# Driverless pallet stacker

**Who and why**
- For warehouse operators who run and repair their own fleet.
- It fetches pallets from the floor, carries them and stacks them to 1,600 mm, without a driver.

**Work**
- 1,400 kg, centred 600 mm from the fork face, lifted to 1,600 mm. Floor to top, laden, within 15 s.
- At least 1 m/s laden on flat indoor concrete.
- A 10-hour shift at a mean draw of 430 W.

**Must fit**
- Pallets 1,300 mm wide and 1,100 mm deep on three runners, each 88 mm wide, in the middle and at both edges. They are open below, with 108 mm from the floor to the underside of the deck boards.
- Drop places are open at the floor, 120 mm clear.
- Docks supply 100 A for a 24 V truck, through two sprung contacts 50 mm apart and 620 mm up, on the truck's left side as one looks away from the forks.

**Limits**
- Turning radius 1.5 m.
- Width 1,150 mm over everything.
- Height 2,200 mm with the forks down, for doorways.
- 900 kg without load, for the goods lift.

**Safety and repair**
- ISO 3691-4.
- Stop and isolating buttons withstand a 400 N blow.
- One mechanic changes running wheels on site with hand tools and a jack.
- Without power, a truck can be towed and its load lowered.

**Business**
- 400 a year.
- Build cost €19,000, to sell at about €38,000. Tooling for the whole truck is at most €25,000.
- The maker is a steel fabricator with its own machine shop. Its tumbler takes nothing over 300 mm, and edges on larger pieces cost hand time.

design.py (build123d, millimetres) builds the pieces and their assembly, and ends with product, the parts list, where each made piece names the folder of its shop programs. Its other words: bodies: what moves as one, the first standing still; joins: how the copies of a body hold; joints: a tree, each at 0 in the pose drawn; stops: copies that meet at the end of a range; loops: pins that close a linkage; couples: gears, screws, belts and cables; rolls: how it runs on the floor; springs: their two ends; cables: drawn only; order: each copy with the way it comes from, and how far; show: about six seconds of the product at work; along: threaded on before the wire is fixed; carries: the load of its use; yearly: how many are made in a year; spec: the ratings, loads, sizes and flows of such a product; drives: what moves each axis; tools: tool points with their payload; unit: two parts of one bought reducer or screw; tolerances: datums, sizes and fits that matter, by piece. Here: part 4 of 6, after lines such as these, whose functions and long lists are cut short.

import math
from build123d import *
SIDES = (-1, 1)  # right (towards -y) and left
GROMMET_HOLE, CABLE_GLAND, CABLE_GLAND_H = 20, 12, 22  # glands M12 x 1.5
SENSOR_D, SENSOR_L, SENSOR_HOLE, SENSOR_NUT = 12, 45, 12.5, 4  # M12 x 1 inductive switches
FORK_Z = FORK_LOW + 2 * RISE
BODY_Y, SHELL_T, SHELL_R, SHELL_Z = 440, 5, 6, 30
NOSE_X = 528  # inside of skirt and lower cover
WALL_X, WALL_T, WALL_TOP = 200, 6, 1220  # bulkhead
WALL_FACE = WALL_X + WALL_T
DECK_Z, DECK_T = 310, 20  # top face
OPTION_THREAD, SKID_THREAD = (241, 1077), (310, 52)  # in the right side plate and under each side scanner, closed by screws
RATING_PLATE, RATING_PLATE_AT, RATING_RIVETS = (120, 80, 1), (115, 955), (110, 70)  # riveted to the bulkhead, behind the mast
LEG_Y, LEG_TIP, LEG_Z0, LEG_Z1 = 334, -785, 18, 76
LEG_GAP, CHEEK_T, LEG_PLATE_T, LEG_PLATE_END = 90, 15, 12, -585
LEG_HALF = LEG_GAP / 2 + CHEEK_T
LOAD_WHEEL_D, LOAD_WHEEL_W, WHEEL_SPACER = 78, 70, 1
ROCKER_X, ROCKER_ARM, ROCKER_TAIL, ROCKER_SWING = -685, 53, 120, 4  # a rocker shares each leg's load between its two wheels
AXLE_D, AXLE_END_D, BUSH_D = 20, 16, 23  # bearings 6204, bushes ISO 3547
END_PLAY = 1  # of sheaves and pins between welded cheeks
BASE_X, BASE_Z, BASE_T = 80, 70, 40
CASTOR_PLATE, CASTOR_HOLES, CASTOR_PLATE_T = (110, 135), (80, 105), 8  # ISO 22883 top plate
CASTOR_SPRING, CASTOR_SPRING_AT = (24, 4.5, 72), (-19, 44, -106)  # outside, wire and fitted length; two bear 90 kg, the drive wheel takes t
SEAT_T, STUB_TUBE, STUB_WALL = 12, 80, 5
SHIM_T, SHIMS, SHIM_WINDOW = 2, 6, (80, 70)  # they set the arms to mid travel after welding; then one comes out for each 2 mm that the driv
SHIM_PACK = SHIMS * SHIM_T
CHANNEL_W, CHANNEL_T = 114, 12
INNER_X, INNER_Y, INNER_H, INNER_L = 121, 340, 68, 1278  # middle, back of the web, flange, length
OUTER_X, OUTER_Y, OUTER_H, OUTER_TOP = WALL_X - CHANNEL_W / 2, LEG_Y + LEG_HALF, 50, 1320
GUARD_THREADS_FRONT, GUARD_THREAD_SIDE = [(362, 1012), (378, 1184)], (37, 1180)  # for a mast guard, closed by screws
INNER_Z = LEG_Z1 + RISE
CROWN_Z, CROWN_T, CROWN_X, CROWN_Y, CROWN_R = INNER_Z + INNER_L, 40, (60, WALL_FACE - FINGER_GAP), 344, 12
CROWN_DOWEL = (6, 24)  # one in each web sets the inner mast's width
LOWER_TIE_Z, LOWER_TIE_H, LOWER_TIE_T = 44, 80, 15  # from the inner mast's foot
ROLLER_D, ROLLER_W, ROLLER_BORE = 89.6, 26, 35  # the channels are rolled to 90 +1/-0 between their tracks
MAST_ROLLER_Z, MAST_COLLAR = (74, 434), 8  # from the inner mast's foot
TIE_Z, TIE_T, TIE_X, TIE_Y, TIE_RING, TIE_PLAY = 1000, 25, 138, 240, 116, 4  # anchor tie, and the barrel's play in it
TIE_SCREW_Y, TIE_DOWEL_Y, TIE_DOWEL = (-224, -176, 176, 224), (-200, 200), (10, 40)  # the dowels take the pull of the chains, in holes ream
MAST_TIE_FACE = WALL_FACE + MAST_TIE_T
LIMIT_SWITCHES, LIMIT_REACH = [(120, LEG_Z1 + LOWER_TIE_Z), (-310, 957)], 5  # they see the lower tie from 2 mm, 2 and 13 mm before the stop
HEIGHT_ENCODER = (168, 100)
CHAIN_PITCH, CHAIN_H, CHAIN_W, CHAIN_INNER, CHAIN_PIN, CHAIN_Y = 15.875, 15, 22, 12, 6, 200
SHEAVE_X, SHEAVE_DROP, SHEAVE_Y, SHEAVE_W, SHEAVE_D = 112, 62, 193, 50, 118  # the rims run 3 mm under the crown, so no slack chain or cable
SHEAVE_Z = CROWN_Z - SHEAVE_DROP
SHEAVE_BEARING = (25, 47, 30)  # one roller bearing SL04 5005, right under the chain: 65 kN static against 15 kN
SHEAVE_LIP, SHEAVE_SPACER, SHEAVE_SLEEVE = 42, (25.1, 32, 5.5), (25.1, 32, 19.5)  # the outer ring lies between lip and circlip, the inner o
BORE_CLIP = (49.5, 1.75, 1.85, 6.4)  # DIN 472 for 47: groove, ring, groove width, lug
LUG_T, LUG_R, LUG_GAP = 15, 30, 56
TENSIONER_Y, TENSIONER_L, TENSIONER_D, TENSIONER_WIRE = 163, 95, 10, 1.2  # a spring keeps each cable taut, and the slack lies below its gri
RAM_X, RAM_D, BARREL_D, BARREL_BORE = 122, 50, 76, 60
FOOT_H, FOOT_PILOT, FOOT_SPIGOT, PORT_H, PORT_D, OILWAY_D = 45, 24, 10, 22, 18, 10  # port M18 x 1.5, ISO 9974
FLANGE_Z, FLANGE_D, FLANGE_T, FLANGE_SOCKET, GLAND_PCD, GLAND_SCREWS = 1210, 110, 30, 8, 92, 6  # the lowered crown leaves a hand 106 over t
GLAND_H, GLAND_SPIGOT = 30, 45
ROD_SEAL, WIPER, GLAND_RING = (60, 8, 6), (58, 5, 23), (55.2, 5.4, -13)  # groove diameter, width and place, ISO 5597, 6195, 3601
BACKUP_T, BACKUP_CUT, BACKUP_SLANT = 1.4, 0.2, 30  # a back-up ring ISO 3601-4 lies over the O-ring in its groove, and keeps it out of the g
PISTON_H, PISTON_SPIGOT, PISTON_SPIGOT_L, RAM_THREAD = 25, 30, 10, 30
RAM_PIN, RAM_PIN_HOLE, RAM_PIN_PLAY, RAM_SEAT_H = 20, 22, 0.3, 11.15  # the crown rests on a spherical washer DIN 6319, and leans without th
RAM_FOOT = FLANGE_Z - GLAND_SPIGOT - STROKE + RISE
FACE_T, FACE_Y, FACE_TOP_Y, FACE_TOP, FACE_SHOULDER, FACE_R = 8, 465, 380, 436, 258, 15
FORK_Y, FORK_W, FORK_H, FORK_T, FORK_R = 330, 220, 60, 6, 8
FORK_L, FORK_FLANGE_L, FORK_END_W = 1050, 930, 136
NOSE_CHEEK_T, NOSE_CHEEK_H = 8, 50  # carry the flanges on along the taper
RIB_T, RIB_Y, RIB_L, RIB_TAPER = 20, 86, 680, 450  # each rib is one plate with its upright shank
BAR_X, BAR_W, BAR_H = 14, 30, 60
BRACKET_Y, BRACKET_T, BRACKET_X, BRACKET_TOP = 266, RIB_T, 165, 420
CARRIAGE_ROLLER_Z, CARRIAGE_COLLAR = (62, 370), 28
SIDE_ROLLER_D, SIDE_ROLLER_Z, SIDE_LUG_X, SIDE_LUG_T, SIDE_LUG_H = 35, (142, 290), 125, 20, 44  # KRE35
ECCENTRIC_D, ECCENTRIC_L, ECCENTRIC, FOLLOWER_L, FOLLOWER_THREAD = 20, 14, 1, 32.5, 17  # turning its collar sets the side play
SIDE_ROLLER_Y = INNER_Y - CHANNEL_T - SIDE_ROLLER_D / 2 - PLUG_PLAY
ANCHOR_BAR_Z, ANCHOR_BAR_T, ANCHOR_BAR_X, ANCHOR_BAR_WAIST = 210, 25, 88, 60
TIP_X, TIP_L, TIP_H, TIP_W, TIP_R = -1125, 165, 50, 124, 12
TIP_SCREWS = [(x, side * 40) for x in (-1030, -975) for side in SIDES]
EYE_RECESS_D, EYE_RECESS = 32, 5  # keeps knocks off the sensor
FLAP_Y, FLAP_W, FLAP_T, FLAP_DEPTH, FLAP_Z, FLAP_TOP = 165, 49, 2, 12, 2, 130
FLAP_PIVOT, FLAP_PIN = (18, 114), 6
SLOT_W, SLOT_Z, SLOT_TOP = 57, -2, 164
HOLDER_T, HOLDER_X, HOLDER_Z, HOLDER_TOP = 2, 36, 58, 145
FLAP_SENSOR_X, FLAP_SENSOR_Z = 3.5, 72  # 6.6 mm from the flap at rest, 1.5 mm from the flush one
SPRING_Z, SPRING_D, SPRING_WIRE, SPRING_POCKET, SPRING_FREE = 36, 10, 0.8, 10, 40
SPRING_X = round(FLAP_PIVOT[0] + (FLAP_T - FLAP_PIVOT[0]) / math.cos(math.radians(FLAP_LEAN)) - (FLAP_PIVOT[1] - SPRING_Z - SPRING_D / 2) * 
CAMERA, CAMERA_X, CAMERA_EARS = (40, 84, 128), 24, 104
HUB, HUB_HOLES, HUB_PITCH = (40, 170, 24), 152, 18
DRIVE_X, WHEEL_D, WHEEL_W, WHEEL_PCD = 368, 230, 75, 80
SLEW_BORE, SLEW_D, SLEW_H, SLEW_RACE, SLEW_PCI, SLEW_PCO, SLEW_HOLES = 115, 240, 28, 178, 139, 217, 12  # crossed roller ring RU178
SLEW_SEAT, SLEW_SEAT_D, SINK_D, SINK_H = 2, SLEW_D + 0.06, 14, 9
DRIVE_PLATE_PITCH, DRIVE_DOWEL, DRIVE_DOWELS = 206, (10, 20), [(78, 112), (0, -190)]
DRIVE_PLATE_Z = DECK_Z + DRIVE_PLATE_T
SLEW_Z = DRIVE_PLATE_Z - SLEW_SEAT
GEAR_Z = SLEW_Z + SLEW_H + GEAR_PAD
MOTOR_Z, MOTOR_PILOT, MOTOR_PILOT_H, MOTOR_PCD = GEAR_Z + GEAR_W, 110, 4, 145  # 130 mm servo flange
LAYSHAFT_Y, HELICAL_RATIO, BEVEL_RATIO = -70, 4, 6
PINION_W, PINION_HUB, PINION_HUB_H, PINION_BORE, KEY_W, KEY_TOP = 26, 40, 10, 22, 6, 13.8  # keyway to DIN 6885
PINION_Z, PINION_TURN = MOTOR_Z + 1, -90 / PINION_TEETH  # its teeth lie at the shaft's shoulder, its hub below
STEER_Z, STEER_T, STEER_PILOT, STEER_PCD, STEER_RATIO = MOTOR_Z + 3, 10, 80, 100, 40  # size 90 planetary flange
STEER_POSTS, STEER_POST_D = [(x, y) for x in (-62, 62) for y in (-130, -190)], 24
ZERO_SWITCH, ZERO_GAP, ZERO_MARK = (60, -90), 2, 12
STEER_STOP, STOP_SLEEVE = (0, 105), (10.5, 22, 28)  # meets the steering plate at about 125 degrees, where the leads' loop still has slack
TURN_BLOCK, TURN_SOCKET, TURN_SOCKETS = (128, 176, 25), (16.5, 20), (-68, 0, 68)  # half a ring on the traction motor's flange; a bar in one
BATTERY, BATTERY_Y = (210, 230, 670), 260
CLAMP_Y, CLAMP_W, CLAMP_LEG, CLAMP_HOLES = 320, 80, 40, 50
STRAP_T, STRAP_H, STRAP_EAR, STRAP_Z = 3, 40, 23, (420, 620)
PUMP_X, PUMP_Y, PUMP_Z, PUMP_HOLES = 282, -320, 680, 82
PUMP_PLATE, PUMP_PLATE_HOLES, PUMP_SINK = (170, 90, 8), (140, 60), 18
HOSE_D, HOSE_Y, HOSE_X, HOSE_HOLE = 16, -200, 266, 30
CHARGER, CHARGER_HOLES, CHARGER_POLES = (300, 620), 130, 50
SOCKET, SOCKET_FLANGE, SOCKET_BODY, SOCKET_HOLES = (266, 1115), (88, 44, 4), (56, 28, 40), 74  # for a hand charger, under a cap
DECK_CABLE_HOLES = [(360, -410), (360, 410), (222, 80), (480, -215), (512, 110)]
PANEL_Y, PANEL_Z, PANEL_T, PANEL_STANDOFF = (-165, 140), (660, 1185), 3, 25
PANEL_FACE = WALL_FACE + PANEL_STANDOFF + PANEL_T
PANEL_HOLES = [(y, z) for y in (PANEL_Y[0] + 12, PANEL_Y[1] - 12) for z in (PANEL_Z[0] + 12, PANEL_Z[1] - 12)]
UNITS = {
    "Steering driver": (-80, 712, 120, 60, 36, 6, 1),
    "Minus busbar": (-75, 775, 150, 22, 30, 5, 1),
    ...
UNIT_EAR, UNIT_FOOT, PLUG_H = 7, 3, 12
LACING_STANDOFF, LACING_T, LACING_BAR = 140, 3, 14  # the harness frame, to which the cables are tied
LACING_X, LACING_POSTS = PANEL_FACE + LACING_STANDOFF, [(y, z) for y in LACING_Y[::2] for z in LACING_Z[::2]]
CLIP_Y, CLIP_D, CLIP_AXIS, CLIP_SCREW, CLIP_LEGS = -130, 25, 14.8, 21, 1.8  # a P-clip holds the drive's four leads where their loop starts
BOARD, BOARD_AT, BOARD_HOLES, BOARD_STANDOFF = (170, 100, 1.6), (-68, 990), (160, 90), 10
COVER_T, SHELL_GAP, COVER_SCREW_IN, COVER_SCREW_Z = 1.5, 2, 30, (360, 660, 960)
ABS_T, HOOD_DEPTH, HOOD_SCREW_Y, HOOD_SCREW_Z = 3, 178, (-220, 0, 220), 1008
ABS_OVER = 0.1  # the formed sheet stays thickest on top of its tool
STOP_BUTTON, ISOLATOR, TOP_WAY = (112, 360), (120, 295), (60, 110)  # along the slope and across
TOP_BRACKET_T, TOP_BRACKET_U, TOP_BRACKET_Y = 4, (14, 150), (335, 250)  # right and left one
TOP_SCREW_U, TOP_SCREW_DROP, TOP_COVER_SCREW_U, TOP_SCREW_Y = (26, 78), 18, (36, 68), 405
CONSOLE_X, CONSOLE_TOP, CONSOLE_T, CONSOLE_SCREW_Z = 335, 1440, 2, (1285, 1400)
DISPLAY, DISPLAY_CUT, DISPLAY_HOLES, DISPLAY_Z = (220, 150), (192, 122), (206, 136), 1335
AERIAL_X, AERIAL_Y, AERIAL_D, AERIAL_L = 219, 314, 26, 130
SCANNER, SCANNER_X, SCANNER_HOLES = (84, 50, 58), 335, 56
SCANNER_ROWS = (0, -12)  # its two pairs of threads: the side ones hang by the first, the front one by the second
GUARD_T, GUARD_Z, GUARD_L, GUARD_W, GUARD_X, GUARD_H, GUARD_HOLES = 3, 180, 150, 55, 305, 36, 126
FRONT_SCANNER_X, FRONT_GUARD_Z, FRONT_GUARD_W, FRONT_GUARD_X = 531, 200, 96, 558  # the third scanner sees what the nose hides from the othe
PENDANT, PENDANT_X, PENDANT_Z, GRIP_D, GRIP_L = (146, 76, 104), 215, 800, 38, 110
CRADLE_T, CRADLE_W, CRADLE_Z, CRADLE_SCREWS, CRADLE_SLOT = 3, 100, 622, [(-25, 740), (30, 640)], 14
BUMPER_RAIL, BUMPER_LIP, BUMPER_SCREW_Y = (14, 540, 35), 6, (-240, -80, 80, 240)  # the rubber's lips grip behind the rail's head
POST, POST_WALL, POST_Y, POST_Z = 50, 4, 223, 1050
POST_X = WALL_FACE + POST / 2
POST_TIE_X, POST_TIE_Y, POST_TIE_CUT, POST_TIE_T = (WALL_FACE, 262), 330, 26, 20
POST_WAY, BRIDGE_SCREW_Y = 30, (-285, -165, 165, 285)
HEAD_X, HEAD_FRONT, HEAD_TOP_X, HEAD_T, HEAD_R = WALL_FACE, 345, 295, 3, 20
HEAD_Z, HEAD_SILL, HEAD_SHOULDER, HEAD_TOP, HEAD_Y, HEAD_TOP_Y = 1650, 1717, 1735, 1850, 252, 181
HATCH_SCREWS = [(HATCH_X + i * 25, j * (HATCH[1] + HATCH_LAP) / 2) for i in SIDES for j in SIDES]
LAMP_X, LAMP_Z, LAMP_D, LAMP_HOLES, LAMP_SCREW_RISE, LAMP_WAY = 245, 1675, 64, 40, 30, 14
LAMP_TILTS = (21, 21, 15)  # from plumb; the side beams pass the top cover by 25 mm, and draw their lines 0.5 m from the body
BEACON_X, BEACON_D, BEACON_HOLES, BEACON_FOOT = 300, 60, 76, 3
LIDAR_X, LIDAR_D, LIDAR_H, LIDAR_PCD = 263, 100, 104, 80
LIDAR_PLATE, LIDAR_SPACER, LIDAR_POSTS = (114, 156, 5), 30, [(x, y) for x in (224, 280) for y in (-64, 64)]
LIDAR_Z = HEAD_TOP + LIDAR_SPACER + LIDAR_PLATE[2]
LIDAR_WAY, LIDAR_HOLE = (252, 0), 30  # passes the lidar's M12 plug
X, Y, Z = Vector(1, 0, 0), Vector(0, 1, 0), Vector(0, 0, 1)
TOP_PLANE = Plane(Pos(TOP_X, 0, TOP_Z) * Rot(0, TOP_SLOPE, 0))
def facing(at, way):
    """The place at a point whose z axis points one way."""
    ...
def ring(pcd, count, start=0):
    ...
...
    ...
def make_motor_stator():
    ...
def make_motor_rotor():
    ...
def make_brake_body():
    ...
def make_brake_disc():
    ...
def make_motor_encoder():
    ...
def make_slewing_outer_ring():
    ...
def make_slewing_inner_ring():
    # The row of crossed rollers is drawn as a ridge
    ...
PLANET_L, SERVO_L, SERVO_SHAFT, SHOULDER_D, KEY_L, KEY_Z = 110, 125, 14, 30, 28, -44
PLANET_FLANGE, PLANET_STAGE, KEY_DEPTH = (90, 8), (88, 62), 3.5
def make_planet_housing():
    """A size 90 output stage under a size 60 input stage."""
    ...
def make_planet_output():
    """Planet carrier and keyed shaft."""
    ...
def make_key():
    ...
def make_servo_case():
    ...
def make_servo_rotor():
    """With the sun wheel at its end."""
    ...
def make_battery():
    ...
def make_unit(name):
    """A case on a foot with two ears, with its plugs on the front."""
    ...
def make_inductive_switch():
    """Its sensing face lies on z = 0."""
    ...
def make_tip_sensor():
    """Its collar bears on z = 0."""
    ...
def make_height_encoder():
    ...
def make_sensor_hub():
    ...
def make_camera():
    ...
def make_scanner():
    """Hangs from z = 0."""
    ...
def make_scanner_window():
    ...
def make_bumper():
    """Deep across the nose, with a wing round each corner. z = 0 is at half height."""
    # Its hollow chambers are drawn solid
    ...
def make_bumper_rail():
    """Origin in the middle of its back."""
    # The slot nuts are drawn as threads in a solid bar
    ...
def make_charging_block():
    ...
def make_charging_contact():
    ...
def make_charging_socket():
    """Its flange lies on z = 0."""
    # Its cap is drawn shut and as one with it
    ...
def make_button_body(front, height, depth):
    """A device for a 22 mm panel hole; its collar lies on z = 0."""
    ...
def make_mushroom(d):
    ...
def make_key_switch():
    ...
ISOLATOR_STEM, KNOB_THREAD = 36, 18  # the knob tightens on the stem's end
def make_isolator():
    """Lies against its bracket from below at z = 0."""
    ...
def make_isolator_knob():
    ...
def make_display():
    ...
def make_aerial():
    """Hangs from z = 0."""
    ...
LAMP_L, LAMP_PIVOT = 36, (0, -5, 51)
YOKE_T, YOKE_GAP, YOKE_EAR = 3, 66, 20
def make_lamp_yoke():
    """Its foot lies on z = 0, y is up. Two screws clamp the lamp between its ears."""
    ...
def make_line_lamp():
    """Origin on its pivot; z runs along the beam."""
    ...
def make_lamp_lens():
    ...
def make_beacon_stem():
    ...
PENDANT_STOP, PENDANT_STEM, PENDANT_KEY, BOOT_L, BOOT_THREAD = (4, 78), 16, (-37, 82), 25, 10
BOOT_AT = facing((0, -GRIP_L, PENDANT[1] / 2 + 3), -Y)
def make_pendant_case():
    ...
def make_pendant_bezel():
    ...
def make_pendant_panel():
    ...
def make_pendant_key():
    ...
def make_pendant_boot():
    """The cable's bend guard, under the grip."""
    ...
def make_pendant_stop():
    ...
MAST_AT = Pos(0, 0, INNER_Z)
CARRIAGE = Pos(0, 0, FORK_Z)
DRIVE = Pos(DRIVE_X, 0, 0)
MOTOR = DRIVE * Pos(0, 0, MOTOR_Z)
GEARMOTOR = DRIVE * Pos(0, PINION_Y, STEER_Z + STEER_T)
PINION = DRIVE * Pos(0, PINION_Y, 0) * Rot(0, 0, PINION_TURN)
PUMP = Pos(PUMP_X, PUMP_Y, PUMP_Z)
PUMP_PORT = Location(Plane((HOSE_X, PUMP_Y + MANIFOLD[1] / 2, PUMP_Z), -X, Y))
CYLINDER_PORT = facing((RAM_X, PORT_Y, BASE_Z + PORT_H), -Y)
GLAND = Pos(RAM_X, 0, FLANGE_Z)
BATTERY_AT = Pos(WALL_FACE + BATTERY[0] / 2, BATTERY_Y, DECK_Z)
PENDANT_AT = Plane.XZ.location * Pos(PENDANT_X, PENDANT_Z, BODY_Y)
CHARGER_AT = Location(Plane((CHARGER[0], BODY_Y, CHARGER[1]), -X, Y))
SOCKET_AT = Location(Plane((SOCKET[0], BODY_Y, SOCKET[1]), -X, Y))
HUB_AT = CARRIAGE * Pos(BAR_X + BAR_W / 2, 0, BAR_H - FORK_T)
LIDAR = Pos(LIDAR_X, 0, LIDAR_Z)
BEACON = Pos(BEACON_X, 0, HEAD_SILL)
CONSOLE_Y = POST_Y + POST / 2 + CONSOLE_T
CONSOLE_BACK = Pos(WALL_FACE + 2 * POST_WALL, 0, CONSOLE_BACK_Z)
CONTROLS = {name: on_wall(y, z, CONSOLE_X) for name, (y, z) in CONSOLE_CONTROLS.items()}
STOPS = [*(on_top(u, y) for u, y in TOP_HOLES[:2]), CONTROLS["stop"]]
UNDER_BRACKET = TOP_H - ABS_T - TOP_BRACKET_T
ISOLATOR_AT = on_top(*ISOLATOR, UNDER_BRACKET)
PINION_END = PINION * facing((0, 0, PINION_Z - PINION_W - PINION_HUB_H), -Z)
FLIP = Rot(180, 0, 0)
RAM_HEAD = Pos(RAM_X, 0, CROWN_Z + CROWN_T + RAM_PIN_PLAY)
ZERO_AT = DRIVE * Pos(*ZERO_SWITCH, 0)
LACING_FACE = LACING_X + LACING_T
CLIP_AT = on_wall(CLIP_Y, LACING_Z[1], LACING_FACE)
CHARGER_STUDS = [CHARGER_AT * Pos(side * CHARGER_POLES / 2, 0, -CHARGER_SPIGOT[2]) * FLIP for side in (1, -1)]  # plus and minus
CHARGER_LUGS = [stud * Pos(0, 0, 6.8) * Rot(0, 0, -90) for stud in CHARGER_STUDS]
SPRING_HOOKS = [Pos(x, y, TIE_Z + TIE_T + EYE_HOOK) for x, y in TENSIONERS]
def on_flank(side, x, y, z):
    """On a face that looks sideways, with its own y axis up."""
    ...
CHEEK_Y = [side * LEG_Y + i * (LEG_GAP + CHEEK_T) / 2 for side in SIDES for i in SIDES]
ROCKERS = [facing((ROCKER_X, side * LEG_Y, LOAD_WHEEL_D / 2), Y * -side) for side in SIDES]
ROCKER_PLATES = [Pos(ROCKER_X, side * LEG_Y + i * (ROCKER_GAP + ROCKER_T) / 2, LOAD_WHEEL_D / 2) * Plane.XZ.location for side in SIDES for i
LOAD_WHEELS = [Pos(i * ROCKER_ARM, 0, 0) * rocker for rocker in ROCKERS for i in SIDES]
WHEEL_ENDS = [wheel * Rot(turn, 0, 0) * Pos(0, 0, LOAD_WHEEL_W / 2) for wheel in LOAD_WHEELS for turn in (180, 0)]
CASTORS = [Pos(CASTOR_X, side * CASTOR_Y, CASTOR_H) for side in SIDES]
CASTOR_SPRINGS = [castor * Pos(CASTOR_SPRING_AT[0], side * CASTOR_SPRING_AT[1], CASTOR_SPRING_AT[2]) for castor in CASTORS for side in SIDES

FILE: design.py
MAST_STUBS = [facing((OUTER_X, side * INNER_Y, INNER_Z + z), Y * side) for side in SIDES for z in MAST_ROLLER_Z]
CARRIAGE_STUBS = [facing((INNER_X, side * BRACKET_Y, FORK_Z + z), Y * side) for side in SIDES for z in CARRIAGE_ROLLER_Z]
ROLLERS = [*(stub * Pos(0, 0, MAST_COLLAR) for stub in MAST_STUBS), *(stub * Pos(0, 0, CARRIAGE_COLLAR) for stub in CARRIAGE_STUBS)]
SIDE_LUGS = [Location(Plane((SIDE_LUG_X, side * SIDE_ROLLER_Y, FORK_Z + z), Y * side, -X)) for side in SIDES for z in SIDE_ROLLER_Z]
SIDE_ROLLERS = [lug * Pos(0, ECCENTRIC, 0) for lug in SIDE_LUGS]
SHEAVES = [facing((SHEAVE_X, side * SHEAVE_Y, SHEAVE_Z), Y * side) for side in SIDES]
SHEAVE_SEATS = [sheave * Pos(0, 0, CHAIN_Y - SHEAVE_Y - SHEAVE_BEARING[2] / 2) for sheave in SHEAVES]
SHEAVE_PINS = [sheave * FLIP * Pos(0, 0, -LUG_GAP / 2 - LUG_T) for sheave in SHEAVES]
CHAINS = [[Vector(SHEAVE_X, side * CHAIN_Y, SHEAVE_Z) + pin for pin in chain_pins()] for side in SIDES]
CHAIN_LINKS = [[Location(Plane(a, b - a, -Y)) for a, b in zip(pins, pins[1:])] for pins in CHAINS]
ANCHORS = [Pos(pins[end]) for end in (0, -1) for pins in CHAINS]
ANCHOR_PINS = [on_flank(side, anchor.position.X, CHAIN_Y - ANCHOR_W / 2, anchor.position.Z) for anchor, side in zip(ANCHORS, SIDES * 2)]
LUGS = [Pos(SHEAVE_X, side * (SHEAVE_Y + i * (LUG_GAP + LUG_T) / 2), SHEAVE_Z) for side in SIDES for i in SIDES]
ANCHOR_NUTS = [
    facing((anchor.position.X, anchor.position.Y, z), way)
    for anchor, low, high in zip(ANCHORS, (TIE_Z,) * 2 + (FORK_Z + ANCHOR_BAR_Z,) * 2, (TIE_T,) * 2 + (ANCHOR_BAR_T,) * 2)
    for z, way in ((low + high, Z), (low - ANCHOR_WASHER[2], -Z))
]
LOAD_NUTS = ANCHOR_NUTS[1::2]
FLAPS = [CARRIAGE * Pos(0, side * FLAP_Y, 0) for side in SIDES]
FORKS = [CARRIAGE * Pos(0, side * FORK_Y, 0) for side in SIDES]
NOSE_CHEEKS = [fork * Pos(-FORK_FLANGE_L, side * FORK_W / 2, -FORK_T - NOSE_CHEEK_H / 2) * Rot(90 - 90 * side, 0, 0) * Rot(0, 0, math.degrees(NOSE_TAPER)) for fork in FORKS for side in SIDES]
EYES = [fork * Location(Plane((TIP_X + EYE_RECESS, 0, -FORK_T - TIP_H / 2), Y, -X)) for fork in FORKS]
FLAP_PIVOTS = [flap * facing((FLAP_PIVOT[0], 0, FLAP_PIVOT[1]), -Y) for flap in FLAPS]
FLAP_PINS = [on_flank(side, FLAP_PIVOT[0], FLAP_Y - SLOT_W / 2, FORK_Z + FLAP_PIVOT[1]) for side in SIDES]
TAPER_SEATS = [DRIVE * AXLE * Pos(0, 0, TAPER_Y[0]), DRIVE * AXLE * facing((0, 0, TAPER_Y[1] + TAPER_BEARING[1]), -Z)]
SENSORS = [
    *(on_wall(y, z, WALL_X - LIMIT_REACH) for y, z in LIMIT_SWITCHES),
    *(flap * on_wall(0, FLAP_SENSOR_Z, FLAP_SENSOR_X) for flap in FLAPS),
    ZERO_AT * Pos(0, 0, MOTOR_Z + ZERO_GAP),
]
SENSOR_WALLS = [(LIMIT_REACH, WALL_T)] * 2 + [(HOLDER_X - HOLDER_T - FLAP_SENSOR_X, HOLDER_T)] * 2  # from the sensing face, and thickness
SENSOR_NUTS = [*(sensor * Pos(0, 0, z) for sensor, (start, wall) in zip(SENSORS, SENSOR_WALLS) for z in (start - SENSOR_NUT, start + wall)), ZERO_AT * Pos(0, 0, STEER_Z + STEER_T)]
LAMPS = [*(on_flank(side, LAMP_X, HEAD_Y, LAMP_Z) for side in SIDES), on_wall(0, LAMP_Z, HEAD_FRONT)]
LAMP_CANS = [lamp * Pos(LAMP_PIVOT) * Rot(90 - tilt, 0, 0) for lamp, tilt in zip(LAMPS, LAMP_TILTS)]
SCANNERS = [*(Pos(SCANNER_X, side * (BODY_Y + GUARD_W / 2), GUARD_Z) for side in SIDES), Pos(FRONT_SCANNER_X, 0, FRONT_GUARD_Z) * Rot(0, 0, 90)]
PANEL_NUTS = [
    *(on_top(u, y, UNDER_BRACKET) * FLIP for u, y in TOP_HOLES[:2]),
    on_top(*ISOLATOR),
    *(place * FLIP * Pos(0, 0, CONSOLE_T) for place in CONTROLS.values()),
]

CABLE_GLANDS = [
    *(on_wall(y, z) for y, z in HARNESS_WAYS),
    *(Pos(x, y, DECK_Z) for x, y in DECK_CABLE_HOLES),
    *(CARRIAGE * Pos(x, y, ANCHOR_BAR_Z + ANCHOR_BAR_T) for x, y in BAR_WAYS),
]
STRAP_SEATS = [*(on_wall(y, z) for y, z in STRAP_STUDS), *(on_wall(y, z, MAST_TIE_FACE) for y, z in CLAMP_STUDS)]
STUD_NUTS = [
    *(seat * Pos(0, 0, STRAP_T) for seat in STRAP_SEATS),
    *(on_wall(y, z, WALL_FACE + PUMP_PLATE[2]) for y, z in PUMP_STUDS),
    *(on_wall(y, z, PANEL_FACE - PANEL_T) * FLIP for y, z in LACING_POSTS),
]

# Screws that turn with their piece or lie out of reach (wheel, gear, slewing ring, pinion, lugs, ram, guide, fork tips) are set with thread locker
SCREWS = {  # name: designation and places
    "Castor screw": ("ISO4762 M10x35", [castor * facing((x, y, -CASTOR_PLATE_T), -Z) for castor in CASTORS for x, y in corners(*CASTOR_HOLES)]),
    "Drive plate screw": ("ISO4762 M10x40", [DRIVE * Pos(x, y, DRIVE_PLATE_Z) for x, y in DRIVE_PLATE_SCREWS]),
    "Slewing screw": ("ISO4762 M8x35", [DRIVE * Pos(x, y, SLEW_Z + SLEW_H - SINK_H) for x, y in ring(SLEW_PCO, SLEW_HOLES)]),
    "Gear screw": ("ISO4762 M8x60", [DRIVE * Pos(x, y, MOTOR_Z - SINK_H) for x, y in ring(SLEW_PCI, SLEW_HOLES)]),
    "Wheel screw": ("ISO4762 M10x25", [DRIVE * AXLE * facing((x, y, -HUB_Y - 15), -Z) for x, y in ring(WHEEL_PCD, 5)]),
    "Motor screw": ("ISO4762 M8x25", [MOTOR * Pos(x, y, 12) for x, y in ring(MOTOR_PCD, 4, 45)[1:3]]),
    "Turning block screw": ("ISO4762 M8x50", [MOTOR * Pos(x, y, 12 + TURN_BLOCK[2]) for x, y in ring(MOTOR_PCD, 4, 45)[::3]]),
    "Gearmotor screw": ("ISO4762 M6x16", [GEARMOTOR * Pos(x, y, PLANET_FLANGE[1]) for x, y in ring(STEER_PCD, 4, 45)]),
    "Pinion screw": ("ISO7380 M8x16", [PINION_END * Pos(0, 0, 1.5)]),
    "Stop screw": ("ISO4762 M10x40", [DRIVE * Pos(*STEER_STOP, MOTOR_Z + STOP_SLEEVE[2])]),
    "Steering screw": ("ISO4762 M10x90", [DRIVE * Pos(x, y, STEER_Z + STEER_T) for x, y in STEER_POSTS]),
    "Tie screw": ("ISO4762 M12x45", [on_wall(y, z, MAST_TIE_FACE) for y, z in TIE_HOLES]),
    "Plug screw": ("ISO4026 M12x30", [stub * Pos(0, 0, PLUG_Y - INNER_Y - 30) * FLIP for stub in MAST_STUBS]),  # a locking patch holds the setting, as the carriage's rollers leave no room for a lock nut
    "Gland screw": ("ISO4762 M8x45", [GLAND * Pos(x, y, GLAND_H) for x, y in ring(GLAND_PCD, GLAND_SCREWS, 15)]),
    "Foot screw": ("ISO7380 M10x35", [facing((RAM_X, 0, BASE_Z - BASE_T), -Z)]),
    "Guide screw": ("ISO4762 M16x40", [facing((RAM_X, 0, RAM_FOOT - PISTON_H), -Z)]),
    "Ram screw": ("ISO4762 M10x25", [RAM_HEAD * Pos(0, 0, 2.5)]),
    "Lug screw": ("ISO4026 M6x16", [lug * facing((0, 0, -SHEAVE_BEARING[0] / 2 - 16), -Z) for lug in LUGS]),
    "Crown screw": ("ISO4762 M8x55", [Pos(x, y, CROWN_Z + CROWN_T) for x, y in CROWN_SCREWS]),
    "Tip screw": ("ISO10642 M6x20", [fork * Pos(x, y, 0) for fork in FORKS for x, y in TIP_SCREWS]),
    "Hub screw": ("ISO4762 M5x30", [HUB_AT * Pos(0, side * HUB_HOLES / 2, HUB[2]) for side in SIDES]),
    "Camera screw": ("ISO4762 M5x10", [CARRIAGE * Pos(CAMERA_X, side * CAMERA_EARS / 2, FACE_TOP + 4) for side in SIDES]),
    "Encoder screw": ("ISO4762 M5x12", [Pos(x, y, TIE_Z + TIE_T + 4) for x, y in ENCODER_SCREWS]),
    "Manifold screw": ("ISO10642 M8x20", [facing((WALL_FACE, PUMP_Y + side * PUMP_HOLES / 2, PUMP_Z), -X) for side in SIDES]),
    "Pump motor screw": ("ISO4762 M6x210", [PUMP * Pos(x, y, MANIFOLD[2] / 2 + PUMP_MOTOR_L) for x, y in PUMP_BOLTS]),
    "Tank screw": ("ISO4762 M6x16", [PUMP * facing((x, y, -MANIFOLD[2] / 2 - 5), -Z) for x, y in TANK_BOLTS]),
    "Panel screw": ("ISO4762 M6x35", [on_wall(y, z, PANEL_FACE) for y, z in PANEL_HOLES]),
    "Unit screw": ("ISO4762 M5x8", [on_wall(y, z, PANEL_FACE + UNIT_FOOT) for name in UNITS for y, z in unit_holes(name)]),
    "Board screw": ("ISO7380 M3x6", [on_wall(y, z, PANEL_FACE + BOARD_STANDOFF + BOARD[2]) for y, z in BOARD_SCREWS]),
    "Harness frame screw": ("ISO7380 M6x12", [on_wall(y, z, LACING_FACE) for y, z in LACING_POSTS]),
    "Cable clip screw": ("ISO7380 M5x6", [CLIP_AT * Pos(CLIP_SCREW, 0, CLIP_LEGS)]),
    "Charger screw": ("ISO7380 M5x16", [CHARGER_AT * Pos(0, side * CHARGER_HOLES / 2, 10) for side in SIDES]),
    "Socket screw": ("ISO7380 M5x10", [SOCKET_AT * Pos(side * SOCKET_HOLES / 2, 0, SOCKET_FLANGE[2]) for side in SIDES]),
    "Scanner screw": ("ISO7380 M5x12", [scanner * Pos(side * SCANNER_HOLES / 2, SCANNER_ROWS[scanner is SCANNERS[-1]], GUARD_T) for scanner in SCANNERS for side in SIDES]),
    "Guard screw": ("ISO7380 M5x8", [on_side(side, x, z, GUARD_T) for side in SIDES for x, z in GUARD_SCREWS]),
    "Front guard screw": ("ISO7380 M5x12", [on_wall(y, z, NOSE_X + SHELL_T) for y, z in FRONT_GUARD_SCREWS]),
    "Skirt screw": ("ISO7380 M6x16", SKIRT_SCREWS),
    "Bumper screw": ("ISO7380 M6x16", [facing((NOSE_X, y, SKIRT_WAY[1]), -X) for y in BUMPER_SCREW_Y]),
    "Cradle screw": ("ISO7380 M5x8", [on_side(-1, PENDANT_X + x, z, CRADLE_T) for x, z in CRADLE_SCREWS]),
    "Cover screw": ("ISO7380 M5x8", [on_corner(side, z, COVER_T) for side in SIDES for z in COVER_SCREW_Z]),
    "Upper cover screw": ("ISO7380 M4x8", [on_wall(y, HOOD_SCREW_Z, NOSE_X + COVER_T + ABS_T) for y in HOOD_SCREW_Y]),
    "Bracket screw": ("ISO7380 M5x12", [on_side(side, x, z) for side in SIDES for x, z in TOP_SIDE_SCREWS]),
    "Top screw": ("ISO7380 M5x10", [on_top(u, side * TOP_SCREW_Y) for side in SIDES for u in TOP_COVER_SCREW_U]),
    "Console screw": ("ISO7380 M4x6", [on_flank(side, POST_X, CONSOLE_Y, z) for side in SIDES for z in CONSOLE_SCREW_Z]),
    "Display screw": ("ISO7380 M4x10", [on_wall(y, DISPLAY_Z + z, CONSOLE_X + 5) for y, z in corners(*DISPLAY_HOLES)]),
    "Bridge screw": ("ISO4762 M10x35", [Pos(POST_X, y, CROWN_Z + 2 * POST_TIE_T) for y in BRIDGE_SCREW_Y]),
    "Lamp screw": ("ISO4762 M5x10", [lamp * Pos(side * LAMP_HOLES / 2, LAMP_SCREW_RISE, YOKE_T) for lamp in LAMPS for side in SIDES]),
    "Yoke screw": ("ISO7380 M5x12", [can * facing((side * (YOKE_GAP / 2 + YOKE_T), 0, 0), X * side) for can in LAMP_CANS for side in SIDES]),
    "Hatch screw": ("ISO7380 M4x8", [facing((x, y, HEAD_Z - COVER_T), -Z) for x, y in HATCH_SCREWS]),
    "Arch screw": ("ISO7380 M3x6", ARCH_SCREWS),
    "Signal lamp screw": ("ISO4762 M3x6", [BEACON * Pos(0, side * BEACON_HOLES / 2, BEACON_FOOT) for side in SIDES]),
    "Lidar screw": ("ISO4762 M4x12", [LIDAR * facing((x, y, -LIDAR_PLATE[2]), -Z) for x, y in ring(LIDAR_PCD, 3)]),
    "Lidar plate screw": ("ISO4762 M5x40", [Pos(x, y, LIDAR_Z) for x, y in LIDAR_POSTS]),
    "Blanking screw": (
        "ISO7380 M6x10",
        [
            *(facing((OUTER_X - CHANNEL_W / 2, side * y, z), -X) for side in SIDES for y, z in GUARD_THREADS_FRONT),
            *(on_flank(side, OUTER_X + i * GUARD_THREAD_SIDE[0], OUTER_Y, GUARD_THREAD_SIDE[1]) for side in SIDES for i in SIDES),
            on_side(-1, *OPTION_THREAD),
            *(on_side(side, *SKID_THREAD) for side in SIDES),
        ],
    ),
}
CLINCH_NUTS = {  # name: thread, the screws that go into them, and what these clamp
    "Unit nut": (5, "Unit screw", UNIT_FOOT + PANEL_T),
    "Upper cover nut": (4, "Upper cover screw", ABS_T + COVER_T),
    "Bracket nut": (5, "Bracket screw", SHELL_T + TOP_BRACKET_T),
    "Top nut": (5, "Top screw", ABS_OVER + ABS_T + TOP_BRACKET_T),
    "Display nut": (4, "Display screw", 5 + CONSOLE_T),
    "Lamp nut": (5, "Lamp screw", YOKE_T + HEAD_T),
    "Hatch nut": (4, "Hatch screw", COVER_T + HEAD_T),
    "Front guard nut": (5, "Front guard screw", SHELL_T + GUARD_T),
    "Lidar nut": (5, "Lidar plate screw", LIDAR_PLATE[2] + LIDAR_SPACER + HEAD_T),
}


def at(places, piece):
    return [place * piece for place in places]


def screws(name):
    standard, places = SCREWS[name]
    return at(places, make_screw(standard))


def clinch_nuts(name):
    d, screw, grip = CLINCH_NUTS[name]
    return at([place * FLIP * Pos(0, 0, grip) for place in SCREWS[screw][1]], make_clinch_nut(d))


if __name__ == "__main__":
    assembly = Compound(children=[
        Pos(WALL_X, 0, 0) * make_bulkhead(),  # Bulkhead-1
        Pos(WALL_FACE, 0, 0) * make_mast_tie(),  # Mast tie-1
        on_wall(*RATING_PLATE_AT, WALL_X - RATING_PLATE[2]) * make_rating_plate(),  # Rating plate-1
        *at([facing((WALL_X - RATING_PLATE[2], y, z), -X) for y, z in PLATE_RIVETS], make_rivet()),  # Plate rivet
        make_right_side_plate(),  # Right side plate-1
        make_left_side_plate(),  # Left side plate-1
        make_skirt(),  # Skirt-1
        *screws("Skirt screw"),  # Skirt screw
        Pos(DRIVE_X, 0, DECK_Z) * make_deck(),  # Deck-1
        *at([Pos(0, y, 0) for y in CHEEK_Y], make_leg_cheek()),  # Leg cheek
        *at([Pos((WALL_X + LEG_PLATE_END) / 2, side * LEG_Y, z) for side in SIDES for z in (LEG_Z0, LEG_Z1 - LEG_PLATE_T)], make_leg_plate()),  # Leg plate
        Pos(RAM_X, 0, BASE_Z) * make_base_tie(),  # Base tie-1
        *at([Pos(OUTER_X, side * OUTER_Y, LEG_Z1) * Rot(0, 0, 90 + 90 * side) for side in SIDES], make_outer_upright()),  # Outer upright
        *at([castor * Pos(0, 0, SHIM_PACK + SEAT_T) for castor in CASTORS], make_castor_stub()),  # Castor stub
        *at([castor * Pos(0, 0, SHIM_PACK) for castor in CASTORS], make_castor_seat()),  # Castor seat

        *at([Pos(POST_X, side * POST_Y, POST_Z) * Rot(0, 0, 90 + 90 * side) for side in SIDES], make_post()),  # Post
        Pos(POST_X, 0, CROWN_Z) * make_post_tie(),  # Post tie-1
        CONSOLE_BACK * make_console_back(),  # Console back-1
        CONSOLE_BACK * make_console_rim(),  # Console rim-1
        *at([facing((ROCKER_X, y - CHEEK_T / 2, LOAD_WHEEL_D / 2), Y) for y in CHEEK_Y], make_sleeve(AXLE_D, BUSH_D, CHEEK_T)),  # Rocker bush
        *at([rocker * Pos(0, 0, -LEG_HALF) for rocker in ROCKERS], make_rocker_pin()),  # Rocker pin
        *at([rocker * Pos(0, 0, LEG_HALF + END_PLAY + 0.05) for rocker in ROCKERS], make_circlip(AXLE_D)),  # Axle circlip
        *at(ROCKER_PLATES, make_rocker_plate()),  # Rocker plate
        *at(LOAD_WHEELS, make_load_axle()),  # Load axle
        *at(LOAD_WHEELS, make_load_wheel()),  # Load wheel
        *at([end * Pos(0, 0, -14) for end in WHEEL_ENDS], make_inner_ring(AXLE_D, 47, 14)),  # Wheel bearing inner ring
        *at([end * Pos(0, 0, -14) for end in WHEEL_ENDS], make_outer_ring(AXLE_D, 47, 14)),  # Wheel bearing outer ring
        *at(WHEEL_ENDS, make_sleeve(AXLE_D, 28, WHEEL_SPACER)),  # Wheel spacer
        *at(CASTORS, make_castor_plate()),  # Castor plate
        *at([castor * Pos(0, 0, k * SHIM_T) for castor in CASTORS for k in range(SHIMS)], make_castor_shim()),  # Castor shim
        *at(CASTORS, make_castor_fork()),  # Castor fork
        *at(CASTORS, make_castor_arm()),  # Castor arm
        *at(CASTOR_SPRINGS, make_sleeve(CASTOR_SPRING[0] - 2 * CASTOR_SPRING[1], CASTOR_SPRING[0], CASTOR_SPRING[2])),  # Castor spring
        *at([castor * facing(CASTOR_AXLE, Y) for castor in CASTORS], make_castor_wheel()),  # Castor wheel
        *screws("Castor screw"),  # Castor screw
        DRIVE * Pos(0, 0, DRIVE_PLATE_Z) * make_drive_plate(),  # Drive plate-1
        *at([DRIVE * Pos(x, y, DECK_Z - DRIVE_DOWEL[1] / 2) for x, y in DRIVE_DOWELS], make_dowel(*DRIVE_DOWEL)),  # Drive dowel
        *screws("Drive plate screw"),  # Drive plate screw
        DRIVE * Pos(0, 0, SLEW_Z) * make_slewing_outer_ring(),  # Slewing outer ring-1
        DRIVE * Pos(0, 0, SLEW_Z) * make_slewing_inner_ring(),  # Slewing inner ring-1
        *screws("Slewing screw"),  # Slewing screw
        DRIVE * Pos(0, 0, GEAR_Z) * make_steering_gear(),  # Steering gear-1
        *screws("Gear screw"),  # Gear screw
        DRIVE * Pos(*STEER_STOP, MOTOR_Z) * make_sleeve(*STOP_SLEEVE),  # Stop sleeve-1
        *screws("Stop screw"),  # Stop screw
        DRIVE * make_gearbox_housing(),  # Gearbox housing-1
        DRIVE * make_gearbox_input(),  # Gearbox input-1
        DRIVE * Pos(0, LAYSHAFT_Y, 0) * make_gearbox_layshaft(),  # Gearbox layshaft-1
        DRIVE * AXLE * make_gearbox_output(),  # Gearbox output-1
        *at(TAPER_SEATS, make_taper_cup()),  # Gearbox bearing cup
        *at(TAPER_SEATS, make_taper_cone()),  # Gearbox bearing cone
        DRIVE * AXLE * Pos(0, 0, 33) * make_sleeve(SHAFT_D - 2, 52, 7),  # Gearbox seal-1
        DRIVE * AXLE * make_drive_wheel(),  # Drive wheel-1
        DRIVE * AXLE * make_drive_tyre(),  # Drive tyre-1
        *screws("Wheel screw"),  # Wheel screw
        MOTOR * make_motor_case(),  # Traction motor case-1
        MOTOR * make_motor_stator(),  # Traction motor stator-1
        MOTOR * make_motor_rotor(),  # Traction motor rotor-1
        MOTOR * Pos(0, 0, MOTOR_L) * make_brake_body(),  # Traction brake-1
        MOTOR * Pos(0, 0, MOTOR_L) * make_brake_disc(),  # Traction brake disc-1
        MOTOR * Pos(0, 0, MOTOR_L + BRAKE_H) * make_motor_encoder(),  # Traction encoder-1
        *screws("Motor screw"),  # Motor screw
        MOTOR * Pos(0, 0, 12) * make_turning_block(),  # Turning block-1
        *screws("Turning block screw"),  # Turning block screw
        *at([DRIVE * Pos(x, y, DRIVE_PLATE_Z) for x, y in STEER_POSTS], make_steering_post()),  # Steering post
        DRIVE * Pos(0, 0, STEER_Z) * make_steering_plate(),  # Steering plate-1
        *screws("Steering screw"),  # Steering screw
        GEARMOTOR * make_planet_housing(),  # Steering gearbox-1
        GEARMOTOR * Rot(0, 0, PINION_TURN) * make_planet_output(),  # Steering gearbox output-1
        GEARMOTOR * make_servo_case(),  # Steering motor case-1
        GEARMOTOR * make_servo_rotor(),  # Steering motor rotor-1
        *screws("Gearmotor screw"),  # Gearmotor screw
        GEARMOTOR * Rot(0, 0, PINION_TURN) * Pos(PINION_BORE / 2 - KEY_DEPTH, 0, KEY_Z + KEY_L / 2) * make_key(),  # Pinion key-1
        PINION * Pos(0, 0, PINION_Z) * FLIP * make_pinion(),  # Pinion-1
        PINION_END * make_sleeve(8.4, 30, 1.5),  # Pinion washer-1
        *screws("Pinion screw"),  # Pinion screw
        MAST_AT * Pos(INNER_X, -INNER_Y, 0) * make_right_inner_upright(),  # Right inner upright-1
        MAST_AT * Pos(INNER_X, INNER_Y, 0) * Rot(0, 0, 180) * make_left_inner_upright(),  # Left inner upright-1
        MAST_AT * Pos(INNER_X + CHANNEL_W / 2, 0, LOWER_TIE_Z) * make_lower_tie(),  # Lower tie-1
        *at(MAST_STUBS, make_mast_stub()),  # Mast stub
        *at([stub * Pos(0, 0, PLUG_Y - INNER_Y) for stub in MAST_STUBS], make_wear_plug()),  # Wear plug
        *screws("Plug screw"),  # Plug screw
        *at(ROLLERS, make_inner_ring(ROLLER_BORE, ROLLER_D, ROLLER_W)),  # Roller inner ring
        *at(ROLLERS, make_outer_ring(ROLLER_BORE, ROLLER_D, ROLLER_W)),  # Roller
        *at([roller * Pos(0, 0, ROLLER_W + 0.15) for roller in ROLLERS], make_circlip(ROLLER_BORE)),  # Roller circlip
        Pos(0, 0, CROWN_Z) * make_crown(),  # Crown-1
        *screws("Crown screw"),  # Crown screw
        *at([Pos(x, y, CROWN_Z - CROWN_DOWEL[1] / 2) for x, y in CROWN_DOWELS], make_dowel(*CROWN_DOWEL)),  # Crown dowel
        *at(LUGS, make_sheave_lug()),  # Sheave lug
        *screws("Lug screw"),  # Lug screw
        *at([sheave * Pos(0, 0, -SHEAVE_W / 2) for sheave in SHEAVES], make_sheave()),  # Sheave
        *at(SHEAVE_SEATS, make_inner_ring(*SHEAVE_BEARING)),  # Sheave bearing inner ring
        *at(SHEAVE_SEATS, make_outer_ring(*SHEAVE_BEARING)),  # Sheave bearing outer ring
        *at([seat * Pos(0, 0, -BORE_CLIP[1] - 0.05) for seat in SHEAVE_SEATS], make_bore_circlip()),  # Bore circlip
        *at([seat * Pos(0, 0, SHEAVE_BEARING[2]) for seat in SHEAVE_SEATS], make_sleeve(*SHEAVE_SPACER)),  # Sheave spacer
        *at([seat * FLIP for seat in SHEAVE_SEATS], make_sleeve(*SHEAVE_SLEEVE)),  # Sheave sleeve
        *at(SHEAVE_PINS, make_sheave_pin()),  # Sheave pin
        *at([pin * Pos(0, 0, LUG_GAP + 2 * LUG_T + END_PLAY + 0.05) for pin in SHEAVE_PINS], make_circlip(SHEAVE_BEARING[0])),  # Sheave circlip
        facing((*HEIGHT_ENCODER, CROWN_Z), -Z) * make_eye_screw(),  # Wire eye-1
        Pos(RAM_X, 0, TIE_Z) * make_anchor_tie(),  # Anchor tie-1
        *screws("Tie screw"),  # Tie screw
        *at([on_wall(y, z, WALL_X - TIE_DOWEL[1] / 2) for y, z in TIE_DOWELS], make_dowel(*TIE_DOWEL)),  # Tie dowel
        *at([Pos(x, y, TIE_Z + TIE_T) * Rot(0, 0, 90) for x, y in TENSIONERS], make_eye_screw()),  # Harness eye
        *at(SPRING_HOOKS, make_tension_spring()),  # Harness spring
        *at([hook * Pos(0, 0, TENSIONER_L + (GRIP_HOLE - TENSIONER_WIRE) / 2) * Rot(0, 0, 90 - 90 * side) for hook, side in zip(SPRING_HOOKS, SIDES)], make_cable_grip()),  # Harness grip
        *at([link for chain in CHAIN_LINKS for link in chain[::2]], make_inner_link()),  # Inner link
        *at([link for chain in CHAIN_LINKS for link in chain[1::2]], make_outer_link()),  # Outer link
        *at(ANCHORS, make_chain_anchor()),  # Chain anchor
        *at(ANCHOR_NUTS, make_nut(*ANCHOR_NUT)),  # Anchor nut
        *at([nut * FLIP for nut in LOAD_NUTS], make_sleeve(*ANCHOR_WASHER)),  # Anchor washer
        *at([nut * Pos(0, 0, ANCHOR_NUT[2]) for nut in LOAD_NUTS], make_nut(*JAM_NUT)),  # Anchor jam nut
        *at([anchor * SPLIT_PIN_AT for anchor in ANCHORS], make_split_pin()),  # Anchor split pin
        *at(ANCHOR_PINS, make_grooved_pin(CHAIN_PIN, ANCHOR_GRIP)),  # Anchor pin
        *at([pin * Pos(0, 0, ANCHOR_GRIP + 0.02) for pin in ANCHOR_PINS], make_e_clip()),  # Anchor clip
        Pos(RAM_X, 0, BASE_Z) * make_cylinder_foot(),  # Cylinder foot-1
        Pos(RAM_X, 0, BASE_Z + FOOT_H) * make_barrel(),  # Barrel-1
        GLAND * make_cylinder_flange(),  # Cylinder flange-1
        GLAND * make_gland(),  # Gland-1
        GLAND * Pos(0, 0, ROD_SEAL[2] + 0.5) * make_rod_seal(),  # Rod seal-1
        GLAND * Pos(0, 0, WIPER[2]) * make_wiper(),  # Wiper-1
        GLAND * Pos(0, 0, GLAND_RING[2] + (GLAND_RING[1] - BACKUP_T) / 2) * make_gland_ring(),  # Gland O-ring-1
        GLAND * Pos(0, 0, GLAND_RING[2] + GLAND_RING[1] - BACKUP_T) * make_backup_ring(),  # Back-up ring-1
        GLAND * BLEED * make_bleed_screw(),  # Bleed screw-1
        *screws("Foot screw"),  # Foot screw
        *screws("Gland screw"),  # Gland screw
        Pos(RAM_X, 0, RAM_FOOT) * make_ram(),  # Ram-1
        Pos(RAM_X, 0, RAM_FOOT - PISTON_H) * make_ram_guide(),  # Ram guide-1
        *screws("Guide screw"),  # Guide screw
        Pos(RAM_X, 0, CROWN_Z - RAM_SEAT_H) * make_ball_washer(),  # Spherical washer-1
        Pos(RAM_X, 0, CROWN_Z) * make_ball_seat(),  # Conical seat-1
        RAM_HEAD * make_sleeve(10.5, 30, 2.5),  # Ram washer-1
        *screws("Ram screw"),  # Ram screw
        CYLINDER_PORT * make_burst_valve(),  # Burst valve-1
        CARRIAGE * make_carriage_face(),  # Carriage face-1
        CARRIAGE * make_carriage_rim(),  # Carriage rim-1
        CARRIAGE * Pos(BAR_X, 0, 0) * make_cross_bar(),  # Cross bar-1
        *at([CARRIAGE * Pos(FACE_T, y, -FORK_T) for y in (-HEEL_Y[1], HEEL_Y[0])], make_heel_block()),  # Heel block
        *at([CARRIAGE * Pos(0, side * (BRACKET_Y - BRACKET_T / 2), 0) for side in SIDES], make_roller_bracket()),  # Roller bracket
        *at(CARRIAGE_STUBS, make_carriage_stub()),  # Carriage stub
        *at([lug * Pos(0, 0, -SIDE_LUG_T / 2) for lug in SIDE_LUGS], make_side_roller_lug()),  # Side roller lug
        *at(SIDE_ROLLERS, make_side_roller_stud()),  # Side roller stud
        *at(SIDE_ROLLERS, make_side_roller()),  # Side roller
        *at([roller * FLIP * Pos(0, 0, SIDE_LUG_T) for roller in SIDE_ROLLERS], make_sleeve(17, 30, 3)),  # Side roller washer
        *at([roller * FLIP * Pos(0, 0, SIDE_LUG_T + 3) for roller in SIDE_ROLLERS], make_nut(16, 24, 8)),  # Side roller nut
        CARRIAGE * Pos(0, 0, ANCHOR_BAR_Z) * make_anchor_bar(),  # Anchor bar-1
        *at(FORKS, make_fork()),  # Fork
        *at([fork * Pos(0, side * RIB_Y, 0) for fork, side in zip(FORKS, SIDES)], make_fork_rib()),  # Fork rib
        *at(NOSE_CHEEKS, make_nose_cheek()),  # Nose cheek
        *at([fork * Pos(TIP_X, 0, -FORK_T) for fork in FORKS], make_fork_tip()),  # Fork tip
        *screws("Tip screw"),  # Tip screw
        *at(EYES, make_tip_sensor()),  # Tip sensor
        *at(FLAPS, make_flap_holder()),  # Flap holder
        *at([flap * FLAP_REST for flap in FLAPS], make_flap()),  # Flap
        *at(FLAP_PINS, make_grooved_pin(FLAP_PIN, FLAP_GRIP)),  # Flap pin
        *at([pin * Pos(0, 0, FLAP_GRIP + 0.02) for pin in FLAP_PINS], make_e_clip()),  # Flap clip
        *at([pivot * Rot(turn, 0, 0) * Pos(0, 0, FLAP_W / 2 + 0.2) for pivot in FLAP_PIVOTS for turn in (0, 180)], make_sleeve(6.4, 12, 1.6)),  # Flap washer
        *at([flap * on_wall(0, SPRING_Z, SPRING_X) for flap in FLAPS], make_flap_spring()),  # Flap spring
        *at([flap * FLAP_REST * on_wall(0, SPRING_STUD_Z, 0) for flap in FLAPS], make_dowel(6, 10)),  # Spring seat stud
        *at(SENSORS, make_inductive_switch()),  # Inductive switch
        *at(SENSOR_NUTS, make_nut(SENSOR_D, 17, SENSOR_NUT)),  # Switch nut
        HUB_AT * make_sensor_hub(),  # Sensor hub-1
        *screws("Hub screw"),  # Hub screw
        CARRIAGE * Pos(CAMERA_X, 0, FACE_TOP) * make_camera(),  # Pallet camera-1
        *screws("Camera screw"),  # Camera screw
        Pos(*HEIGHT_ENCODER, TIE_Z + TIE_T) * make_height_encoder(),  # Height encoder-1
        *screws("Encoder screw"),  # Encoder screw
        *at(CABLE_GLANDS, make_cable_gland()),  # Cable gland
        on_wall(*ENCODER_WAY, WALL_X) * make_grommet(GROMMET_HOLE, WALL_T),  # Grommet-1
        *at([on_side(side, *SCANNER_WAY, -SHELL_T) for side in SIDES], make_grommet(GROMMET_HOLE, SHELL_T)),  # Side grommet
        on_wall(HOSE_Y, BASE_Z + PORT_H, WALL_X) * make_grommet(HOSE_HOLE, WALL_T),  # Hose grommet-1
        on_wall(*ENCODER_WAY, PANEL_FACE - PANEL_T) * make_grommet(GROMMET_HOLE, PANEL_T),  # Sheet grommet-1
        *at([Pos(*LIDAR_WAY, z - HEAD_T) for z in (HEAD_TOP, HEAD_SILL)], make_grommet(LIDAR_HOLE, HEAD_T)),  # Lidar grommet
        on_wall(PUMP_Y, PUMP_Z) * make_pump_plate(),  # Pump plate-1
        PUMP * make_pump_manifold(),  # Pump manifold-1
        PUMP * make_oil_tank(),  # Oil tank-1
        PUMP * make_pump_motor(),  # Pump motor-1
        PUMP * on_wall(VALVE_Y, 0, MANIFOLD[0] / 2) * make_lowering_valve(),  # Lowering valve-1
        PUMP * GAUGE_AT * make_pressure_sensor(),  # Pressure sensor-1
        PUMP_PORT * make_hose_elbow(),  # Hose elbow-1
        *screws("Pump motor screw"),  # Pump motor screw
        *screws("Tank screw"),  # Tank screw
        *screws("Manifold screw"),  # Manifold screw
        *at([on_wall(y, z) for y, z in PUMP_STUDS], make_weld_stud(16)),  # Pump stud
        BATTERY_AT * make_battery(),  # Battery-1
        *at([Pos(WALL_FACE, BATTERY_Y, z) for z in STRAP_Z], make_battery_strap()),  # Battery strap
        Pos(MAST_TIE_FACE, CLAMP_Y, DECK_Z + BATTERY[2]) * make_battery_clamp(),  # Battery clamp-1
        *at(STRAP_SEATS, make_weld_stud(12)),  # Strap stud
        *at(STUD_NUTS, make_lock_nut()),  # Stud nut
        CHARGER_AT * make_charging_block(),  # Charging block-1
        CHARGER_AT * Pos(CHARGER_POLES / 2, 0, 10) * make_charging_contact(),  # Plus contact-1
        CHARGER_AT * Pos(-CHARGER_POLES / 2, 0, 10) * make_charging_contact(),  # Minus contact-1
        *at([*CHARGER_STUDS, *(lug * Pos(0, 0, LUG_PALM) for lug in CHARGER_LUGS)], make_nut(8, 13, 6.8)),  # Contact nut
        *at(CHARGER_LUGS, make_cable_lug()),  # Cable lug
        *screws("Charger screw"),  # Charger screw
        SOCKET_AT * make_charging_socket(),  # Charging socket-1
        *screws("Socket screw"),  # Socket screw
        *at([on_wall(y, z) for y, z in PANEL_HOLES], make_sleeve(6.4, 12, PANEL_STANDOFF)),  # Panel spacer
        on_wall(0, 0, PANEL_FACE) * make_electronics_plate(),  # Electronics plate-1
        *screws("Panel screw"),  # Panel screw
        on_wall(*UNITS["Steering driver"][:2], PANEL_FACE) * make_unit("Steering driver"),  # Steering driver-1
        on_wall(*UNITS["Converter"][:2], PANEL_FACE) * make_unit("Converter"),  # Converter-1
        on_wall(*UNITS["Traction driver"][:2], PANEL_FACE) * make_unit("Traction driver"),  # Traction driver-1
        on_wall(*UNITS["Contactor"][:2], PANEL_FACE) * make_unit("Contactor"),  # Contactor-1
        on_wall(*UNITS["Branch fuses"][:2], PANEL_FACE) * make_unit("Branch fuses"),  # Branch fuses-1
        on_wall(*UNITS["Main fuse"][:2], PANEL_FACE) * make_unit("Main fuse"),  # Main fuse-1
        on_wall(*UNITS["Safety controller"][:2], PANEL_FACE) * make_unit("Safety controller"),  # Safety controller-1
        on_wall(*UNITS["Vehicle controller"][:2], PANEL_FACE) * make_unit("Vehicle controller"),  # Vehicle controller-1
        on_wall(*UNITS["Radio"][:2], PANEL_FACE) * make_unit("Radio"),  # Radio-1

        on_wall(*UNITS["Minus busbar"][:2], PANEL_FACE) * make_unit("Minus busbar"),  # Minus busbar-1
        on_wall(*UNITS["Precharge relay"][:2], PANEL_FACE) * make_unit("Precharge relay"),  # Precharge relay-1
        on_wall(*UNITS["Charge contactor"][:2], PANEL_FACE) * make_unit("Charge contactor"),  # Charge contactor-1
        on_wall(*UNITS["Charge fuse"][:2], PANEL_FACE) * make_unit("Charge fuse"),  # Charge fuse-1
        *screws("Unit screw"),  # Unit screw
        *clinch_nuts("Unit nut"),  # Unit nut
        *at([on_wall(y, z, PANEL_FACE) for y, z in BOARD_SCREWS], make_standoff(3, 5.5, BOARD_STANDOFF)),  # Board standoff
        on_wall(*BOARD_AT, PANEL_FACE + BOARD_STANDOFF) * make_distribution_board(),  # Distribution board-1
        *screws("Board screw"),  # Board screw
        *at([on_wall(y, z, PANEL_FACE) for y, z in LACING_POSTS], make_standoff(6, 10, LACING_STANDOFF)),  # Harness standoff
        on_wall(0, 0, LACING_X) * make_harness_frame(),  # Harness frame-1
        *screws("Harness frame screw"),  # Harness frame screw
        CLIP_AT * make_p_clip(),  # Cable clip-1
        *screws("Cable clip screw"),  # Cable clip screw
        Pos(GUARD_X, -BODY_Y, GUARD_Z) * make_right_scanner_guard(),  # Right scanner guard-1
        Pos(GUARD_X, BODY_Y, GUARD_Z) * make_left_scanner_guard(),  # Left scanner guard-1
        Pos(0, 0, FRONT_GUARD_Z) * make_front_scanner_guard(),  # Front scanner guard-1
        *at(SCANNERS, make_scanner()),  # Scanner
        *at([scanner * Pos(8, 0, -SCANNER[2]) for scanner in SCANNERS], make_scanner_window()),  # Scanner window
        *screws("Scanner screw"),  # Scanner screw
        *screws("Guard screw"),  # Guard screw
        *screws("Front guard screw"),  # Front guard screw
        *clinch_nuts("Front guard nut"),  # Front guard nut
        Pos(0, 0, SKIRT_WAY[1]) * make_bumper(),  # Bumper-1
        Pos(NOSE_X + SHELL_T, 0, SKIRT_WAY[1]) * make_bumper_rail(),  # Bumper rail-1
        *screws("Bumper screw"),  # Bumper screw
        make_lower_cover(),  # Lower cover-1
        *screws("Cover screw"),  # Cover screw
        make_upper_cover(),  # Upper cover-1
        *screws("Upper cover screw"),  # Upper cover screw
        *clinch_nuts("Upper cover nut"),  # Upper cover nut
        TOP_PLANE.location * make_right_top_bracket(),  # Right top bracket-1
        TOP_PLANE.location * make_left_top_bracket(),  # Left top bracket-1
        *screws("Bracket screw"),  # Bracket screw
        *clinch_nuts("Bracket nut"),  # Bracket nut
        TOP_PLANE.location * make_top_cover(),  # Top cover-1
        *screws("Top screw"),  # Top screw
        *clinch_nuts("Top nut"),  # Top nut
        *at(STOPS, make_button_body(29.5, 11, 47)),  # Stop button
        *at([stop * Pos(0, 0, 11) for stop in STOPS], make_mushroom(40)),  # Stop button head
        ISOLATOR_AT * make_isolator(),  # Isolator-1
        ISOLATOR_AT * Pos(0, 0, ISOLATOR_STEM - KNOB_THREAD) * make_isolator_knob(),  # Isolator knob-1
        make_console(),  # Console-1
        *screws("Console screw"),  # Console screw
        on_wall(0, DISPLAY_Z, CONSOLE_X) * make_display(),  # Display-1
        *screws("Display screw"),  # Display screw
        *clinch_nuts("Display nut"),  # Display nut
        CONTROLS["buzzer"] * make_button_body(30, 14, 47),  # Sounder-1
        CONTROLS["key"] * make_key_switch(),  # Key switch-1
        CONTROLS["reset"] * make_button_body(29.5, 11, 47),  # Reset button-1
        CONTROLS["pendant"] * make_button_body(26, 12, 47),  # Pendant socket-1
        *at(PANEL_NUTS, make_nut(22, 26, 5)),  # Panel nut
        *at([Pos(AERIAL_X, side * AERIAL_Y, CROWN_Z) for side in SIDES], make_aerial()),  # Aerial
        Pos(PENDANT_X, -BODY_Y, PENDANT_Z) * make_pendant_cradle(),  # Pendant cradle-1
        *screws("Cradle screw"),  # Cradle screw
        PENDANT_AT * make_pendant_case(),  # Pendant case-1
        PENDANT_AT * Pos(0, 0, PENDANT[1] - 8) * make_pendant_bezel(),  # Pendant bezel-1
        PENDANT_AT * Pos(0, 0, PENDANT[1] - 8) * make_pendant_panel(),  # Pendant panel-1
        PENDANT_AT * Pos(*PENDANT_STOP, PENDANT[1] - 6) * make_pendant_stop(),  # Pendant stop button-1
        PENDANT_AT * Pos(*PENDANT_KEY, PENDANT[1] - 6) * make_pendant_key(),  # Pendant key-1
        PENDANT_AT * BOOT_AT * make_pendant_boot(),  # Pendant boot-1
        Pos(POST_X, 0, CROWN_Z + POST_TIE_T) * make_bridge_foot(),  # Bridge foot-1
        *screws("Bridge screw"),  # Bridge screw
        *at([Pos(POST_X, side * POST_Y, CROWN_Z + 2 * POST_TIE_T) for side in SIDES], make_bridge_post()),  # Bridge post
        make_head_beam(),  # Head beam-1
        make_head_hatch(),  # Head hatch-1
        *screws("Hatch screw"),  # Hatch screw
        *clinch_nuts("Hatch nut"),  # Hatch nut
        make_head_sill(),  # Head sill-1
        make_head_arch(),  # Head arch-1
        *screws("Arch screw"),  # Arch screw
        Pos(HEAD_X, 0, 0) * make_head_plate(),  # Head plate-1
        *at(LAMPS, make_lamp_yoke()),  # Lamp yoke
        *at([lamp * Pos(0, 0, YOKE_T) * FLIP for lamp in LAMPS], make_grommet(LAMP_WAY, YOKE_T + HEAD_T)),  # Lamp grommet
        *at(LAMP_CANS, make_line_lamp()),  # Line lamp
        *at([can * Pos(0, 0, LAMP_L / 2) for can in LAMP_CANS], make_lamp_lens()),  # Line lamp lens
        *screws("Yoke screw"),  # Yoke screw
        *screws("Lamp screw"),  # Lamp screw
        *clinch_nuts("Lamp nut"),  # Lamp nut
        BEACON * make_beacon_stem(),  # Signal lamp stem-1
